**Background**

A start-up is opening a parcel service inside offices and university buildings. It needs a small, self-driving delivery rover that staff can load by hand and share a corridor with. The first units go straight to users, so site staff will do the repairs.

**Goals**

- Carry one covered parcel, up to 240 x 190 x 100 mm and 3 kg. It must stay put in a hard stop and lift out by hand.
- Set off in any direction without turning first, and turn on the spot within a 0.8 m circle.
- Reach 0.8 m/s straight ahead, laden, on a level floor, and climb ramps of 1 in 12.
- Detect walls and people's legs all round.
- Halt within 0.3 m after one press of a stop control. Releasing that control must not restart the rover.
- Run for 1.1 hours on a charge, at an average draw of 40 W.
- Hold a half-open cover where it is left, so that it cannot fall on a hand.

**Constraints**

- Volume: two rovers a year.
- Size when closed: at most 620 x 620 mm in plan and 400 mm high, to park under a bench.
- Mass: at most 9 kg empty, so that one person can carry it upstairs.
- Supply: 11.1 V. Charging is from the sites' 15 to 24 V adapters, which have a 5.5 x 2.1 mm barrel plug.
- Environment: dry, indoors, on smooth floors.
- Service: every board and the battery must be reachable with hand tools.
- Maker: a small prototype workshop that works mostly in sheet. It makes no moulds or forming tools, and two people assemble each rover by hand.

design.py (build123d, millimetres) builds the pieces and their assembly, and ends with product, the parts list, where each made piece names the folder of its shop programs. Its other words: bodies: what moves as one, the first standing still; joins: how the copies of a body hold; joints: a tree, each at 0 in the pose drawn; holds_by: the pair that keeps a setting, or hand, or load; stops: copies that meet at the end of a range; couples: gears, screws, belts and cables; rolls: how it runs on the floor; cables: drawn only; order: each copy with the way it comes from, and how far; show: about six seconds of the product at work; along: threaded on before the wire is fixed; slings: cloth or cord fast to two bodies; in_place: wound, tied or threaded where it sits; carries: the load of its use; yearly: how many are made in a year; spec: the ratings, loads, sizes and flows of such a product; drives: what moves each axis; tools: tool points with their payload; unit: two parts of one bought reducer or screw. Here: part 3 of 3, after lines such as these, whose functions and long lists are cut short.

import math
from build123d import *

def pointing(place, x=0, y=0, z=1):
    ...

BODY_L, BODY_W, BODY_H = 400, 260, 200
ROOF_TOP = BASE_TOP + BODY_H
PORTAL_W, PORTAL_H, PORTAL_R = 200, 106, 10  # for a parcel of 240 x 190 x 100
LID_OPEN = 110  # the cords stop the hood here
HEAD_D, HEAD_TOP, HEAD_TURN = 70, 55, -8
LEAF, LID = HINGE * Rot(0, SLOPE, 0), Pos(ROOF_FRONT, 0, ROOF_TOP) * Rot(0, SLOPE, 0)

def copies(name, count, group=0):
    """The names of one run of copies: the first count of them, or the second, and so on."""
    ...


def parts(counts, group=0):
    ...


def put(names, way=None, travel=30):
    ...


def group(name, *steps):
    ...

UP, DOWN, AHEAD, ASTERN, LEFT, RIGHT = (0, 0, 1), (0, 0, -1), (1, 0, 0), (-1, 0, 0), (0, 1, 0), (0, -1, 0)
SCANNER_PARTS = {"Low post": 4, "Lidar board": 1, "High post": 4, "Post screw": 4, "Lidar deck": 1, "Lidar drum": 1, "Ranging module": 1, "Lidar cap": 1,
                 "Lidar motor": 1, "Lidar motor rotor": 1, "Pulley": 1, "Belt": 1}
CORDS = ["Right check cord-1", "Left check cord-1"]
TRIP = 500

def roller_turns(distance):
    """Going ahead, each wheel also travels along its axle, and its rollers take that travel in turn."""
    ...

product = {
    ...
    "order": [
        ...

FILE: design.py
        group("body",
              put("Cargo floor-1"), put(copies("Deck spacer", 4), DOWN), put(copies("Deck screw", 4), UP), put("Bulkhead-1", AHEAD),
              group("right wall", put("Side wall-1"), put(copies("Corner angle", 2), LEFT), put(copies("Side screw", 2), RIGHT), put("Grommet-7", RIGHT),
                    group("right pod", put("Right pod-1"), put("Stop button-2", UP, 50), put("Stop button nut-2", DOWN, 70)),
                    put("@right pod", RIGHT), put(copies("Pod screw", 4, 1), LEFT)),
              put("@right wall", RIGHT, 40),
              group("left wall", put("Left wall-1"), put(copies("Corner angle", 2, 1), RIGHT), put(copies("Side screw", 2, 1), LEFT), put("Grommet-6", LEFT),
                    group("pod", put("Stop pod-1"), put("Stop button-1", UP, 50), put("Stop button nut-1", DOWN, 70), put("Reset button-1", UP), put("Bush nut-1", DOWN, 70)),
                    put("@pod", LEFT), put(copies("Pod screw", 4), RIGHT)),
              put("@left wall", LEFT, 40),
              group("hood", put("Lid-1"), put("Pane frame-1", pointing(LID)), put("Pane-1", pointing(LID)), put(copies("Lid insert", 4), pointing(LID, z=-1), 8),
                    *[put([f"Fixed leaf-{n}", f"Moving leaf-{n}"], pointing(LID, z=-1)) for n in (1, 2)], put(copies("Lid screw", 4), pointing(LID, z=-1), 7),
                    put(copies("Gusset", 2), pointing(LID, z=-1)),
                    group("front", put("Front wall-1"), put("Strike-1", ASTERN)), put("@front", AHEAD)),
              # The hinges are screwed to the lid wide open, and their nuts and the cords are fitted with the hood raised; the steps show them shut
              put("@hood", AHEAD, 160), put(copies("Hinge washer", 4), ASTERN), put(copies("Hinge screw", 4), ASTERN),
              {"put": copies("Hinge nut", 4), "path": [[6, 0, 0], [0, 0, -PORTAL_H / 2], [-BODY_L, 0, 0]]},
              group("roof", put("Roof-1"), put("Grommet-5", UP), put(copies("Cable clip", 4, 1), DOWN),
                    put(parts(SCANNER_PARTS), UP), put(copies("Post washer", 4), DOWN), put(copies("Post bolt", 4), DOWN)),
              put("@roof", UP, 40)),
        put("@body", UP, 90), put(copies("Base washer", 4), DOWN), put(copies("Base screw", 4), DOWN),
        {"put": CORDS, "in_place": "tied"},
        put("Rear wall-1", ASTERN, 40), put(copies("Rear screw", 4), ASTERN),
    ],
    "show": [
        {"move": {"lid": LID_OPEN, "lidar": 360}, "seconds": 1.2},
        {"move": {"lid": 0, "lidar": 720}, "seconds": 1.2},
        {"move": {"roll": TRIP, "lidar": 1800, **roller_turns(TRIP)}, "seconds": 2.4},
        {"move": {"lid": LID_OPEN, "lidar": 2160}, "seconds": 1.2},
    ],
    "spec": {"size": [574, 574, ROOF_TOP + HEAD_TOP], "grams": 8100, "volts": 11.1, "watts": 40, "run_hours": 1.1},
}
